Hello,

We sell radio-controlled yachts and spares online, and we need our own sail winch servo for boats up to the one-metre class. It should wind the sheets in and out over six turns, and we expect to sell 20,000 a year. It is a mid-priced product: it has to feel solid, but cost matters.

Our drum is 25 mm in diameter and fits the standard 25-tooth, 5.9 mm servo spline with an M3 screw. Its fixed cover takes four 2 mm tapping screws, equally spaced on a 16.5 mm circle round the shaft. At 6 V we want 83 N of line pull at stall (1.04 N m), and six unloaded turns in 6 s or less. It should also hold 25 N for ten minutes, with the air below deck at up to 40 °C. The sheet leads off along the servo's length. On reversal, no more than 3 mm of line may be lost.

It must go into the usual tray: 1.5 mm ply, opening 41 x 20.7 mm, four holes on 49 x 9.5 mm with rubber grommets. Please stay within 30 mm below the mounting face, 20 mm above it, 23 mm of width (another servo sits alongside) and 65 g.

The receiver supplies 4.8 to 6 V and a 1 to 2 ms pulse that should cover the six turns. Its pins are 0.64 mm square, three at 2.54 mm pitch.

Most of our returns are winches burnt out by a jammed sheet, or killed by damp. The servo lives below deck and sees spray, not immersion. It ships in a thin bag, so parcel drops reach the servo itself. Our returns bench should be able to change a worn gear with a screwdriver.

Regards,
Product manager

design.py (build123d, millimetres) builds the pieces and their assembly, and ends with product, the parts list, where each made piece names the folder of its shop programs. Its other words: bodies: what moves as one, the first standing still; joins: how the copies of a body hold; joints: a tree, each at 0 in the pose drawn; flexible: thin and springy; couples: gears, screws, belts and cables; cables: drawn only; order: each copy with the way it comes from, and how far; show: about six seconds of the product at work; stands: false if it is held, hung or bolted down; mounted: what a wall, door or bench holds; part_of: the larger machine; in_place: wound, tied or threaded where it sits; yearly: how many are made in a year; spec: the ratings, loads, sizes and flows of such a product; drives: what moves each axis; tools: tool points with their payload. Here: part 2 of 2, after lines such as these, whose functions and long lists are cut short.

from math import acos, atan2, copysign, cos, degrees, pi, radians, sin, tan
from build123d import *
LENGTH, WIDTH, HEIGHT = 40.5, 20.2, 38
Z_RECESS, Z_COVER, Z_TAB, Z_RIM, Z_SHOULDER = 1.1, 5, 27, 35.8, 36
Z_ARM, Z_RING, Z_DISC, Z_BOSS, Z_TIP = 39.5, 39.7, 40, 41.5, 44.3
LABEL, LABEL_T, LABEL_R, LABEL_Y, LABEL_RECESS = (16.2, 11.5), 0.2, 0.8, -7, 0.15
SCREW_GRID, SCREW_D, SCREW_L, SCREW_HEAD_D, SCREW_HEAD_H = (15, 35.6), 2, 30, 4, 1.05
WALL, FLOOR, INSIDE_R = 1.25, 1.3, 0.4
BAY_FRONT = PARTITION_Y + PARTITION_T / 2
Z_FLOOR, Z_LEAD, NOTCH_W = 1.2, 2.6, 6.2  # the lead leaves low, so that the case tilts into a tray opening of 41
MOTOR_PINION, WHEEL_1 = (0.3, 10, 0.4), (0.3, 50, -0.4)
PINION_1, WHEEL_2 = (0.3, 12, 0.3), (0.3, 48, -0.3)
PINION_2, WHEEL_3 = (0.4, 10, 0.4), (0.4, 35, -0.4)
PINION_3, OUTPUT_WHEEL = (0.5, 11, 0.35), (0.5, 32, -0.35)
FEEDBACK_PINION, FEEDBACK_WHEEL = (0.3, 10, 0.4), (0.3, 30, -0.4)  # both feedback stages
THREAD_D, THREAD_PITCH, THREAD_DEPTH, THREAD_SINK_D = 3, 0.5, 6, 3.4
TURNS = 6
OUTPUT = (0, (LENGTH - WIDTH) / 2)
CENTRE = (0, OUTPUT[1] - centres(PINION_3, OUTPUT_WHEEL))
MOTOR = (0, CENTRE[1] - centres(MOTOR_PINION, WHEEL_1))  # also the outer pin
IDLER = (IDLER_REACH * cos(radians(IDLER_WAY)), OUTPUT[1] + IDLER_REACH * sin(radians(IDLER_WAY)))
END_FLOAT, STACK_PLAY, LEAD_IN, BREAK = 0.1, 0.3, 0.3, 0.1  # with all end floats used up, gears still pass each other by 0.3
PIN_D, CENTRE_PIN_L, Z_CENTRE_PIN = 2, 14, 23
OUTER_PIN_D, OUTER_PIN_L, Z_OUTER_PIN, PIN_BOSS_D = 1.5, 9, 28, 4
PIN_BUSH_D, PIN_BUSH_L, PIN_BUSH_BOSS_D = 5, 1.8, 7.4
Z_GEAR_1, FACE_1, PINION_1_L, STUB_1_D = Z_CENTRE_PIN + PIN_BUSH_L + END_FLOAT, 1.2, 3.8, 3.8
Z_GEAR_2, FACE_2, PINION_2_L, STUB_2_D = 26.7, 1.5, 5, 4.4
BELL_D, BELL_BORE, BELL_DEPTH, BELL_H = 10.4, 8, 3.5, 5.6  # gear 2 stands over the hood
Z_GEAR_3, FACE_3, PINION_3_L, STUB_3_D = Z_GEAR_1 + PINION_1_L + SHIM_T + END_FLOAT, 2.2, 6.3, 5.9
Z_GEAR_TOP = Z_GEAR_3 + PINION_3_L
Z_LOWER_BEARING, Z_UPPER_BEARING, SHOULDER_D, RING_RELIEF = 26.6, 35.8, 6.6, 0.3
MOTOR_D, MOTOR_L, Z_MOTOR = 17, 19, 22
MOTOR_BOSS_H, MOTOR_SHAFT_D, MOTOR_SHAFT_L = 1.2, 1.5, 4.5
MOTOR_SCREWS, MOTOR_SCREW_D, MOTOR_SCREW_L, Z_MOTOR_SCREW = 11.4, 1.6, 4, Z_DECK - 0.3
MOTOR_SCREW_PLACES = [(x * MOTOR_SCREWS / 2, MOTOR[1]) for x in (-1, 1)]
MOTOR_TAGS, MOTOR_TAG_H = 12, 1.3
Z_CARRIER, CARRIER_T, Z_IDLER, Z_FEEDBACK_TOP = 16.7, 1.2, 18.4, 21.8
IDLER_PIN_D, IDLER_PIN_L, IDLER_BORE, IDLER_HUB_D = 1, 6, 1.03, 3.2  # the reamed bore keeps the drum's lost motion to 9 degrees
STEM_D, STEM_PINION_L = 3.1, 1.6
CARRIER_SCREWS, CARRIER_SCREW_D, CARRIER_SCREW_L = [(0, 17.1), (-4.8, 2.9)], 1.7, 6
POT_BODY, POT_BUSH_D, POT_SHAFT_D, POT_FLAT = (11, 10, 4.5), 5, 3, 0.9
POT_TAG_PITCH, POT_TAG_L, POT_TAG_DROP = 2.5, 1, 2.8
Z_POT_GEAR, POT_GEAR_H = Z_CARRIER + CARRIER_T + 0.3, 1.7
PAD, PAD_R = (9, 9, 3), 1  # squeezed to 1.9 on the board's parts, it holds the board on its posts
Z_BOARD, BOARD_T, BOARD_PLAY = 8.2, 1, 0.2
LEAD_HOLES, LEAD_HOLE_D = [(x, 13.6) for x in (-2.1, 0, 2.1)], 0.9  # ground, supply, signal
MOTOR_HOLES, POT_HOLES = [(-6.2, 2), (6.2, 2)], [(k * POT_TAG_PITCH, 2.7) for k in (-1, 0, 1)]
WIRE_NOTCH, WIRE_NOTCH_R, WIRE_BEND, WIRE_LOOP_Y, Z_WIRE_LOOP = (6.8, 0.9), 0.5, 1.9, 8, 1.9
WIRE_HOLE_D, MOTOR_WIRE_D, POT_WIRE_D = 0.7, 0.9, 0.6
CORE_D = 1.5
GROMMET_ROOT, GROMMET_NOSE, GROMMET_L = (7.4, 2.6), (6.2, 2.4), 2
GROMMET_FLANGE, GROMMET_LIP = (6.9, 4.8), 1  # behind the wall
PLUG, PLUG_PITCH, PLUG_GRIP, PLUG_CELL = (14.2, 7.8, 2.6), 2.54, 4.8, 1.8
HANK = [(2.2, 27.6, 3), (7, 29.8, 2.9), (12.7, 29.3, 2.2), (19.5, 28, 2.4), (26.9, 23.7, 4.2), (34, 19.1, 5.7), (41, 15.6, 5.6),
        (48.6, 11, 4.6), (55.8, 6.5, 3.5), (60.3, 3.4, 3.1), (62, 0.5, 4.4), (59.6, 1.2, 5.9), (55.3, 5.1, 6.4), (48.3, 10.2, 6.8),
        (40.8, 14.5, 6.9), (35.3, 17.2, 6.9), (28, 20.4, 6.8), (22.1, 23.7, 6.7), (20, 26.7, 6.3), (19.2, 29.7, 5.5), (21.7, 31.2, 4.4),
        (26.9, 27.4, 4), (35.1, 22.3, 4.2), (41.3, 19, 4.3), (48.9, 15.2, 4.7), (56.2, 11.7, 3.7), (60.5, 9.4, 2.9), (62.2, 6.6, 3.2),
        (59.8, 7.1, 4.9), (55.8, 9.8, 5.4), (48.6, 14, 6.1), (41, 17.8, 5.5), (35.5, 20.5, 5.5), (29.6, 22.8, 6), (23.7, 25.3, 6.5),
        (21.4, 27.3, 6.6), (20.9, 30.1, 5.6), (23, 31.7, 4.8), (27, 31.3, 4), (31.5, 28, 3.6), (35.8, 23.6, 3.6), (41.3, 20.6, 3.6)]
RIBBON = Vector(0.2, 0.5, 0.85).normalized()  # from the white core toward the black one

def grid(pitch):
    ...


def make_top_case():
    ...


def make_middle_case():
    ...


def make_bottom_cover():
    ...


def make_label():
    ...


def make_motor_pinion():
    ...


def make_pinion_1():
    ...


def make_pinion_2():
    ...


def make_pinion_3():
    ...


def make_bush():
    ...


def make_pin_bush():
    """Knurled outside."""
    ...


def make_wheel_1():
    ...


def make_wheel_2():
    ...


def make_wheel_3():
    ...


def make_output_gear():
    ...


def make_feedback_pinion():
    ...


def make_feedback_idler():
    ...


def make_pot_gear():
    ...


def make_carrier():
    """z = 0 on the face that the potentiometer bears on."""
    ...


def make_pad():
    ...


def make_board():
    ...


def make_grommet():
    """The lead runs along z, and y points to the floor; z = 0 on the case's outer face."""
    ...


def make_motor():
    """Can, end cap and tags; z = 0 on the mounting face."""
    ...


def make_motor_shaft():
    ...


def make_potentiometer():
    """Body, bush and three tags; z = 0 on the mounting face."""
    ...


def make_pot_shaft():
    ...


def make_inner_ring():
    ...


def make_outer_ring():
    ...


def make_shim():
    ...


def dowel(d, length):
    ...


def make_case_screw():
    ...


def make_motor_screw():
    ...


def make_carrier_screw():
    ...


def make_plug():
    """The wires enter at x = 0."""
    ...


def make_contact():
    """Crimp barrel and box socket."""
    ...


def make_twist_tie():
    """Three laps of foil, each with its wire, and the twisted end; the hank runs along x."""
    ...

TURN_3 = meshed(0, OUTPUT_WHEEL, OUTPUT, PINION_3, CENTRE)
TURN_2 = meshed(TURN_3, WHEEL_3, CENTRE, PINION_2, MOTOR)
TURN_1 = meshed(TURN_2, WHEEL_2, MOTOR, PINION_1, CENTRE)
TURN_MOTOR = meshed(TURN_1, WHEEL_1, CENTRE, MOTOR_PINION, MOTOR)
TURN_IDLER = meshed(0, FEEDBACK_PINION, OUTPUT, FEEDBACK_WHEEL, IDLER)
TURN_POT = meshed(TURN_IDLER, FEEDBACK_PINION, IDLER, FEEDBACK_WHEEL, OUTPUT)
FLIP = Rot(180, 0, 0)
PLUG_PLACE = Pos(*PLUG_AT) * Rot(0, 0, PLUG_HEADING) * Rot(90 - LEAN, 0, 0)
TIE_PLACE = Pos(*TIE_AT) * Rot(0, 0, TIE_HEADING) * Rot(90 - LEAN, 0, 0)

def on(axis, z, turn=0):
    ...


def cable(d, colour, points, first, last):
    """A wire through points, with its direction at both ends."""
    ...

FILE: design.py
def lead_core(k, colour):
    """Core k of the ribbon (1 black, 0 red, -1 white), from its hole in the board to its contact in the plug."""
    x, wall = -k * CORE_D, LENGTH / 2
    inside = [(*LEAD_HOLES[1 - k], Z_BOARD + BOARD_T), (*LEAD_HOLES[1 - k], Z_BOARD + 0.2), (x, wall - WALL - GROMMET_LIP - 0.2, Z_LEAD),
              (x, wall - WALL / 2, Z_LEAD), (x, wall + GROMMET_L - 1, Z_LEAD), (x, wall + GROMMET_L + 0.4, Z_LEAD)]
    twist = [Vector(-0.65, 0.7, 0.3), Vector(0, 0.75, 0.65)]
    hank = [Vector(p) + (twist[i] if i < len(twist) else RIBBON) * k * CORE_D for i, p in enumerate(HANK)]
    plug = [(PLUG_PLACE * Pos(along, k * pitch, 0)).position for along, pitch in ((-4, 1.9), (-0.5, PLUG_PITCH), (2, PLUG_PITCH), (6, PLUG_PITCH))]
    wire = cable(CORE_D, colour, inside + hank + plug, (0, 0, -1), plug[-1] - plug[-2])
    for i, way in ((1, (0, 0, -1)), (2, (0, 1, 0)), (-3, tuple((plug[-1] - plug[-2]).normalized()))):
        wire["through"][i][2] = way
    return wire


def motor_wire(k, colour):
    x, y = MOTOR_HOLES[k]
    z = Z_MOTOR - MOTOR_L - MOTOR_TAG_H / 2 - 0.1
    tag = ((k - 0.5) * MOTOR_TAGS, MOTOR[1] + 0.15, z)
    wire = cable(MOTOR_WIRE_D, colour, [tag, (x, y - 4, z), (x, y, z + 4), (x, y, Z_BOARD + BOARD_T)], (0, 1, 0), (0, 0, 1))
    wire["through"][1][2], wire["through"][2][2] = (0, 1, 0), (0, 0, 1)
    return wire


def pot_wire(k, colour):
    """From its tag down through the board's notch, round a loop of slack, and up into its hole."""
    x, y = POT_HOLES[k]
    y_tag, z_tag = OUTPUT[1] - POT_BODY[1] / 2 - POT_TAG_L, Z_CARRIER - POT_TAG_DROP
    y_notch, r, low = BAY_FRONT + (BOARD_PLAY + WIRE_NOTCH[1]) / 2, WIRE_BEND, Z_WIRE_LOOP
    front, back, down, up = (0, -1, 0), (0, 1, 0), (0, 0, -1), (0, 0, 1)
    way = [(y_tag, z_tag, front), (y_notch, z_tag - y_tag + y_notch, down), (y_notch, low + r, down), (y_notch + r, low, back), (WIRE_LOOP_Y, low, back),
           (WIRE_LOOP_Y + r, low + r, up), (WIRE_LOOP_Y, low + 2 * r, front), (y + r, low + 2 * r, front), (y, low + 3 * r, up), (y, Z_BOARD + BOARD_T, up)]
    return {"d": POT_WIRE_D, "finish": f"{colour} plastic", "through": [["case", (x, along, z), heading] for along, z, heading in way]}


if __name__ == "__main__":
    inner_ring, outer_ring, pin_bush, contact = make_inner_ring(), make_outer_ring(), make_pin_bush(), make_contact()
    case_screw, motor_screw, carrier_screw = make_case_screw(), make_motor_screw(), make_carrier_screw()
    assembly = Compound(children=[
        Location() * make_middle_case(),  # Middle case-1
        Location() * make_top_case(),  # Top case-1
        Location() * make_bottom_cover(),  # Bottom cover-1
        *[on(at, Z_RECESS) * FLIP * case_screw for at in grid(SCREW_GRID)],  # Case screw
        on((0, LABEL_Y), HEIGHT - LABEL_RECESS) * make_label(),  # Label-1
        on(MOTOR, Z_MOTOR) * make_motor(),  # Motor-1
        on(MOTOR, Z_MOTOR) * make_motor_shaft(),  # Motor shaft-1
        *[on(at, Z_MOTOR_SCREW) * motor_screw for at in MOTOR_SCREW_PLACES],  # Motor screw
        on(MOTOR, Z_MOTOR + MOTOR_SHAFT_L, TURN_MOTOR) * FLIP * make_motor_pinion(),  # Motor pinion-1
        on(CENTRE, Z_CENTRE_PIN) * pin_bush,  # Pin bush-1
        on(CENTRE, Z_GEAR_TOP + END_FLOAT + PIN_BUSH_L) * FLIP * pin_bush,  # Pin bush-2
        on(CENTRE, Z_CENTRE_PIN) * dowel(PIN_D, CENTRE_PIN_L),  # Centre pin-1
        on(MOTOR, Z_OUTER_PIN) * dowel(OUTER_PIN_D, OUTER_PIN_L),  # Outer pin-1
        on(CENTRE, Z_GEAR_1, TURN_1) * make_wheel_1(),  # First wheel-1
        on(CENTRE, Z_GEAR_1 + PINION_1_L, TURN_1) * FLIP * make_pinion_1(),  # First pinion-1
        on(MOTOR, Z_GEAR_2, TURN_2) * make_wheel_2(),  # Second wheel-1
        on(MOTOR, Z_GEAR_2 + BELL_DEPTH + PINION_2_L, TURN_2) * FLIP * make_pinion_2(),  # Second pinion-1
        on(CENTRE, Z_GEAR_1 + PINION_1_L) * make_shim(),  # Thrust shim-1
        on(CENTRE, Z_GEAR_TOP, TURN_3) * FLIP * make_wheel_3(),  # Third wheel-1
        on(CENTRE, Z_GEAR_3, TURN_3) * make_pinion_3(),  # Third pinion-1
        on(CENTRE, Z_GEAR_TOP) * FLIP * make_bush(),  # Pinion bush-1
        on(OUTPUT, Z_LOWER_BEARING) * make_output_gear(),  # Output gear-1
        *[on(OUTPUT, z) * inner_ring for z in (Z_LOWER_BEARING, Z_UPPER_BEARING)],  # Bearing inner ring
        *[on(OUTPUT, z) * outer_ring for z in (Z_LOWER_BEARING, Z_UPPER_BEARING)],  # Bearing outer ring
        on(OUTPUT, Z_FEEDBACK_TOP - STEM_PINION_L) * make_feedback_pinion(),  # Feedback pinion-1
        on(IDLER, Z_IDLER, TURN_IDLER) * make_feedback_idler(),  # Feedback idler-1
        on(IDLER, Z_CARRIER + 0.2) * dowel(IDLER_PIN_D, IDLER_PIN_L),  # Idler pin-1
        on(OUTPUT, Z_POT_GEAR, TURN_POT) * make_pot_gear(),  # Potentiometer gear-1
        on((0, 0), Z_CARRIER) * make_carrier(),  # Feedback carrier-1
        *[on(at, Z_CARRIER) * FLIP * carrier_screw for at in CARRIER_SCREWS],  # Carrier screw
        on(OUTPUT, Z_CARRIER) * make_potentiometer(),  # Potentiometer-1
        on(OUTPUT, Z_CARRIER, TURN_POT) * make_pot_shaft(),  # Potentiometer shaft-1
        on(OUTPUT, Z_CARRIER - POT_BODY[2] - PAD[2]) * make_pad(),  # Insulating pad-1
        on((0, 0), Z_BOARD) * make_board(),  # Control board-1
        Location((0, LENGTH / 2, Z_LEAD), (-90, 0, 0)) * make_grommet(),  # Grommet-1
        PLUG_PLACE * make_plug(),  # Plug housing-1
        *[PLUG_PLACE * Pos(0, k * PLUG_PITCH, 0) * contact for k in (-1, 0, 1)],  # Plug contact
        TIE_PLACE * make_twist_tie(),  # Twist tie-1
    ])


def hinge(name, body, axis, z, **more):
    return {"name": name, "type": "hinge", "on": "case", "moves": body, "at": [*axis, z], "axis": [0, 0, 1], **more}


def mesh(follows, drive, follower, driver, between):
    return {"follows": follows, "drive": drive, "ratio": -driver[1] / follower[1], "between": between}


def put(*copies, way=(0, 0, 1), travel=20):
    return {"put": list(copies), "from": list(way), "travel": travel}


BELOW = (0, 0, -1)
MOTOR_NAME = "brushed DC can motor 17 x 19, 6 V, 14200 rpm, 9 mN m and 2.5 A stalled"
POT_NAME = "potentiometer 5k linear, 330 degrees of track, no end stops, 11 x 10 with 3 mm flatted shaft"
BEARING_NAME = "ball bearing MR106-2RS 6 x 10 x 3, sealed and greased"
PLUG_NAME = "receiver plug, 3 crimp sockets at 2.54 mm, 3 A"

product = {
    "name": "Six-turn sail winch servo",
    "yearly": 20000,
    "pieces": {
        "Top case": {"folder": "top_case", "material": "PA6-GF30", "finish": "black plastic"},
        "Middle case": {"folder": "middle_case", "material": "PA6-GF30", "finish": "black plastic"},
        "Bottom cover": {"folder": "bottom_cover", "material": "PA6-GF30", "finish": "black plastic"},
        "Label": {"folder": "label", "material": "PET", "finish": "#3a3a3c plastic"},
        "Motor pinion": {"folder": "motor_pinion", "material": "stainless steel 303", "finish": "steel"},
        "First wheel": {"folder": "first_wheel", "material": "brass C360", "finish": "brass"},
        "First pinion": {"folder": "first_pinion", "material": "phosphor bronze", "finish": "bronze"},
        "Second wheel": {"folder": "second_wheel", "material": "brass C360", "finish": "brass"},
        "Second pinion": {"folder": "second_pinion", "material": "case-hardening steel 16MnCr5", "finish": "blackened steel"},
        "Third wheel": {"folder": "third_wheel", "material": "alloy steel 42CrMo4", "finish": "blackened steel"},
        "Third pinion": {"folder": "third_pinion", "material": "case-hardening steel 16MnCr5", "finish": "blackened steel"},
        "Pinion bush": {"folder": "pinion_bush", "material": "phosphor bronze", "finish": "bronze"},
        "Pin bush": {"folder": "pin_bush", "material": "brass C360", "finish": "brass"},
        "Output gear": {"folder": "output_gear", "material": "stainless steel 420", "finish": "stainless steel"},
        "Feedback pinion": {"folder": "feedback_pinion", "material": "acetal (POM)", "finish": "white plastic"},
        "Feedback idler": {"folder": "feedback_idler", "material": "PA6", "finish": "white plastic"},
        "Potentiometer gear": {"folder": "pot_gear", "material": "acetal (POM)", "finish": "white plastic"},
        "Feedback carrier": {"folder": "carrier", "material": "acetal (POM)", "finish": "black plastic"},
        "Insulating pad": {"folder": "pad", "material": "foam", "finish": "dark grey foam"},
        "Control board": {"folder": "board", "material": "FR4", "finish": "green plastic"},
        "Grommet": {"folder": "grommet", "material": "rubber EPDM", "finish": "black rubber"},
        "Motor": {"bought": MOTOR_NAME, "material": "steel", "finish": "zinc steel", "grams": 16.5,  # with its armature, which turns
                  "threads": [{"male": False, "d": MOTOR_SCREW_D, "pitch": 0.35, "from": [x * MOTOR_SCREWS / 2, 0, 0], "to": [x * MOTOR_SCREWS / 2, 0, -2.5]} for x in (-1, 1)]},
        "Motor shaft": {"bought": MOTOR_NAME, "material": "steel", "finish": "steel", "grams": 0.3},
        "Potentiometer": {"bought": POT_NAME, "material": "PBT-GF30", "finish": "green plastic", "grams": 1.2},
        "Potentiometer shaft": {"bought": POT_NAME, "material": "brass", "finish": "brass", "grams": 0.3},
        "Bearing inner ring": {"bought": BEARING_NAME, "material": "bearing steel 100Cr6", "finish": "steel", "grams": 0.2},
        "Bearing outer ring": {"bought": BEARING_NAME, "material": "bearing steel 100Cr6", "finish": "steel", "grams": 0.5},  # with cage, balls and seals
        "Centre pin": {"bought": f"hardened dowel pin ISO 8734 {PIN_D} m6 x {CENTRE_PIN_L}", "material": "bearing steel 100Cr6", "finish": "steel", "grams": 0.34},
        "Outer pin": {"bought": f"hardened dowel pin {OUTER_PIN_D} m6 x {OUTER_PIN_L}", "material": "bearing steel 100Cr6", "finish": "steel", "grams": 0.12},
        "Idler pin": {"bought": f"ISO2338 {IDLER_PIN_D}x{IDLER_PIN_L}"},
        "Thrust shim": {"bought": "shim washer 2.1 x 3.5 x 0.1", "material": "stainless steel 304", "finish": "steel", "grams": 0.005},
        "Case screw": {"bought": f"thread-forming screw {SCREW_D} x {SCREW_L}, low pan head, cross recess, black zinc plated", "material": "steel", "finish": "blackened steel", "grams": 0.75,
                       "threads": [{"male": True, "d": SCREW_D, "pitch": -0.6, "from": [0, 0, 8 - SCREW_L], "to": [0, 0, -SCREW_L]}]},
        "Motor screw": {"bought": f"ISO7045 M{MOTOR_SCREW_D}x{MOTOR_SCREW_L}"},
        "Carrier screw": {"bought": f"TAPPING {CARRIER_SCREW_D}x{CARRIER_SCREW_L}"},
        "Plug housing": {"bought": PLUG_NAME, "material": "PA6", "finish": "black plastic", "grams": 0.25},
        "Plug contact": {"bought": PLUG_NAME, "material": "phosphor bronze", "finish": "gold", "grams": 0.07},
        "Twist tie": {"bought": "foil twist tie", "material": "PET", "finish": "gold", "grams": 0.1, "flexible": True},
    },
    "bodies": {
        "case": ["Middle case-1"],
        "output": ["Output gear-1", "Bearing outer ring-1", "Bearing inner ring-2", "Feedback pinion-1"],
        "third gear": ["Third wheel-1", "Third pinion-1", "Pinion bush-1"],
        "second gear": ["Second wheel-1", "Second pinion-1"],
        "first gear": ["First wheel-1", "First pinion-1"],
        "rotor": ["Motor shaft-1", "Motor pinion-1"],
        "idler": ["Feedback idler-1"],
        "wiper": ["Potentiometer shaft-1", "Potentiometer gear-1"],
    },
    "joins": [
        ["Motor pinion-1", "Motor shaft-1", "press"],
        ["First wheel-1", "First pinion-1", "press"],
        ["Second wheel-1", "Second pinion-1", "press"],
        ["Third wheel-1", "Third pinion-1", "press"],
        ["Pinion bush-1", "Third pinion-1", "press"],
        ["Pin bush-1", "Middle case-1", "press"],
        ["Pin bush-2", "Top case-1", "press"],
        ["Bearing outer ring-2", "Top case-1", "press"],
        ["Feedback pinion-1", "Output gear-1", "press"],
        ["Idler pin-1", "Feedback carrier-1", "press"],
        ["Potentiometer gear-1", "Potentiometer shaft-1", "press"],
        ["Potentiometer-1", "Feedback carrier-1", "snap"],
        ["Insulating pad-1", "Potentiometer-1", "glue"],  # self-adhesive
        ["Label-1", "Top case-1", "glue"],  # self-adhesive
    ],
    "joints": [
        hinge("winch", "output", OUTPUT, Z_UPPER_BEARING, range=[-180 * TURNS, 180 * TURNS]),  # at 1 and 2 ms; the stops are electrical, at 1400 degrees each way
        hinge("third gear", "third gear", CENTRE, Z_GEAR_3),
        hinge("second gear", "second gear", MOTOR, Z_GEAR_2 + BELL_H),
        hinge("first gear", "first gear", CENTRE, Z_GEAR_1),
        hinge("rotor", "rotor", MOTOR, Z_MOTOR),
        hinge("idler", "idler", IDLER, Z_IDLER),
        hinge("wiper", "wiper", OUTPUT, Z_CARRIER),  # six turns sweep 240 of the track's 330 degrees
    ],
    "couples": [
        mesh("third gear", "winch", PINION_3, OUTPUT_WHEEL, ["Third pinion-1", "Output gear-1"]),
        mesh("second gear", "third gear", PINION_2, WHEEL_3, ["Second pinion-1", "Third wheel-1"]),
        mesh("first gear", "second gear", PINION_1, WHEEL_2, ["First pinion-1", "Second wheel-1"]),
        mesh("rotor", "first gear", MOTOR_PINION, WHEEL_1, ["Motor pinion-1", "First wheel-1"]),
        mesh("idler", "winch", FEEDBACK_WHEEL, FEEDBACK_PINION, ["Feedback idler-1", "Feedback pinion-1"]),
        mesh("wiper", "idler", FEEDBACK_WHEEL, FEEDBACK_PINION, ["Potentiometer gear-1", "Feedback idler-1"]),
    ],
    # Stalled behind bridge, sense resistor and fuse, the motor gives 8.4 mN m: x 203.6 x 0.77, greased, that is 1.3 N m at 6 V and 1.05 at 4.8 V. A free turn takes 0.86 and 1.09 s.
    "drives": [{"joint": "winch", "by": ["Motor-1", "Motor shaft-1"], "rated": 0.35, "peak": 1.04, "speed": 400, "brake": False}],
    "tools": [{"on": "Output gear-1", "at": [*OUTPUT, Z_TIP], "payload_kg": 8.5}],
    # Supply: 4.8 to 6 V from the receiver, 0.12 A running free and 2.4 A stalled, by the red and black cores (0.33 mm2) to J1.
    # Reference: 2.5 V, under 1 mA, from the amplifier U1, for the potentiometer, the end stops and the pulse stretcher.
    # Command: 1 to 2 ms every 20 ms, by the white core to J1 and U1. When the pulses cease the bridge goes idle; there is no brake or stop button.
    # Motor: slow 3 A chip fuse F1, H-bridge Q1 to Q4 and the 0.05 ohm sense resistor R1, by two wires (0.14 mm2) from M1.
    # Cut-off: U3 averages the current in R1 and turns the bridge off after a few seconds above 1 A, for ten times as long.
    # Potentiometer: three wires from RV1, its wiper to U1 and to U2, which stops the motor short of either end of the track.
    "cables": [
        lead_core(1, "black"), lead_core(0, "#d8261e"), lead_core(-1, "white"),
        motor_wire(0, "black"), motor_wire(1, "#d8261e"),
        pot_wire(0, "black"), pot_wire(1, "white"), pot_wire(2, "#d8261e"),
    ],
    "order": [
        put("Middle case-1"),
        put("Pin bush-1"),
        {"group": "motor", "steps": [put("Motor-1", "Motor shaft-1"), put("Motor pinion-1")]},  # the flat ram stops on the shaft's end
        put("@motor", way=BELOW, travel=30),
        put("Motor screw-1", "Motor screw-2"),
        put("Centre pin-1", "Outer pin-1"),  # greased, as is each gear before it drops on
        {"group": "first gear", "steps": [put("First wheel-1"), put("First pinion-1")]},
        put("@first gear"),
        {"group": "second gear", "steps": [put("Second wheel-1"), put("Second pinion-1")]},
        put("@second gear"),
        put("Thrust shim-1"),
        put("Bearing inner ring-1", "Bearing outer ring-1"),
        {"group": "output", "steps": [put("Output gear-1"), put("Feedback pinion-1", way=BELOW)]},  # against an anvil on the spline
        put("@output"),  # the feedback pinion passes down through the post
        {"group": "third gear", "steps": [put("Third pinion-1"), put("Pinion bush-1"), put("Third wheel-1")]},
        put("@third gear"),
        # bush and bearing are pressed home on their own faces, with grease over the bearing; the case then slides on, and off, by hand
        {"group": "top", "steps": [put("Top case-1"), put("Pin bush-2", way=BELOW), put("Bearing inner ring-2", "Bearing outer ring-2", way=BELOW)]},
        put("@top", travel=25),
        {"group": "feedback", "steps": [
            put("Feedback carrier-1"), put("Idler pin-1"), put("Potentiometer-1", "Potentiometer shaft-1", way=BELOW),
            put("Potentiometer gear-1"), put("Feedback idler-1"), put("Insulating pad-1", way=BELOW)]},
        put("@feedback", way=BELOW, travel=25),  # with the wiper at mid track
        put("Carrier screw-1", "Carrier screw-2", way=BELOW, travel=25),
        put("Control board-1", way=BELOW),  # soldered outside the case, on the wires' slack; once it is in, its trimmers set the six turns and the centre
        put("Grommet-1", way=BELOW),  # it is threaded on the lead before that is soldered, and goes in with the board
        put("Bottom cover-1", way=BELOW),
        put(*[f"Case screw-{k}" for k in (1, 2, 3, 4)], way=BELOW, travel=32),
        put("Label-1"),
        put("Plug housing-1", *[f"Plug contact-{k}" for k in (1, 2, 3)]),  # they come crimped on the lead
        {"put": ["Twist tie-1"], "in_place": "wound"},
    ],
    "show": [{"move": {"winch": 630}, "seconds": 1.6}, {"move": {"winch": -630}, "seconds": 3.2}, {"move": {"winch": 0}, "seconds": 1.6}],
    "part_of": "model yacht",
    "stands": False,
    "mounted": ["Top case-1"],  # by its tabs; the case has no gaskets and belongs below deck
    "spec": {"grams": 55, "volts": 6, "mates": [["Output gear-1", f"M{THREAD_D}"]],
             "loads": [{"joint": "winch", "newton_metres": 1.04}, {"on": "Output gear-1", "newtons": 83, "way": [0, -1, 0], "at": [*OUTPUT, Z_TIP]}]},
}
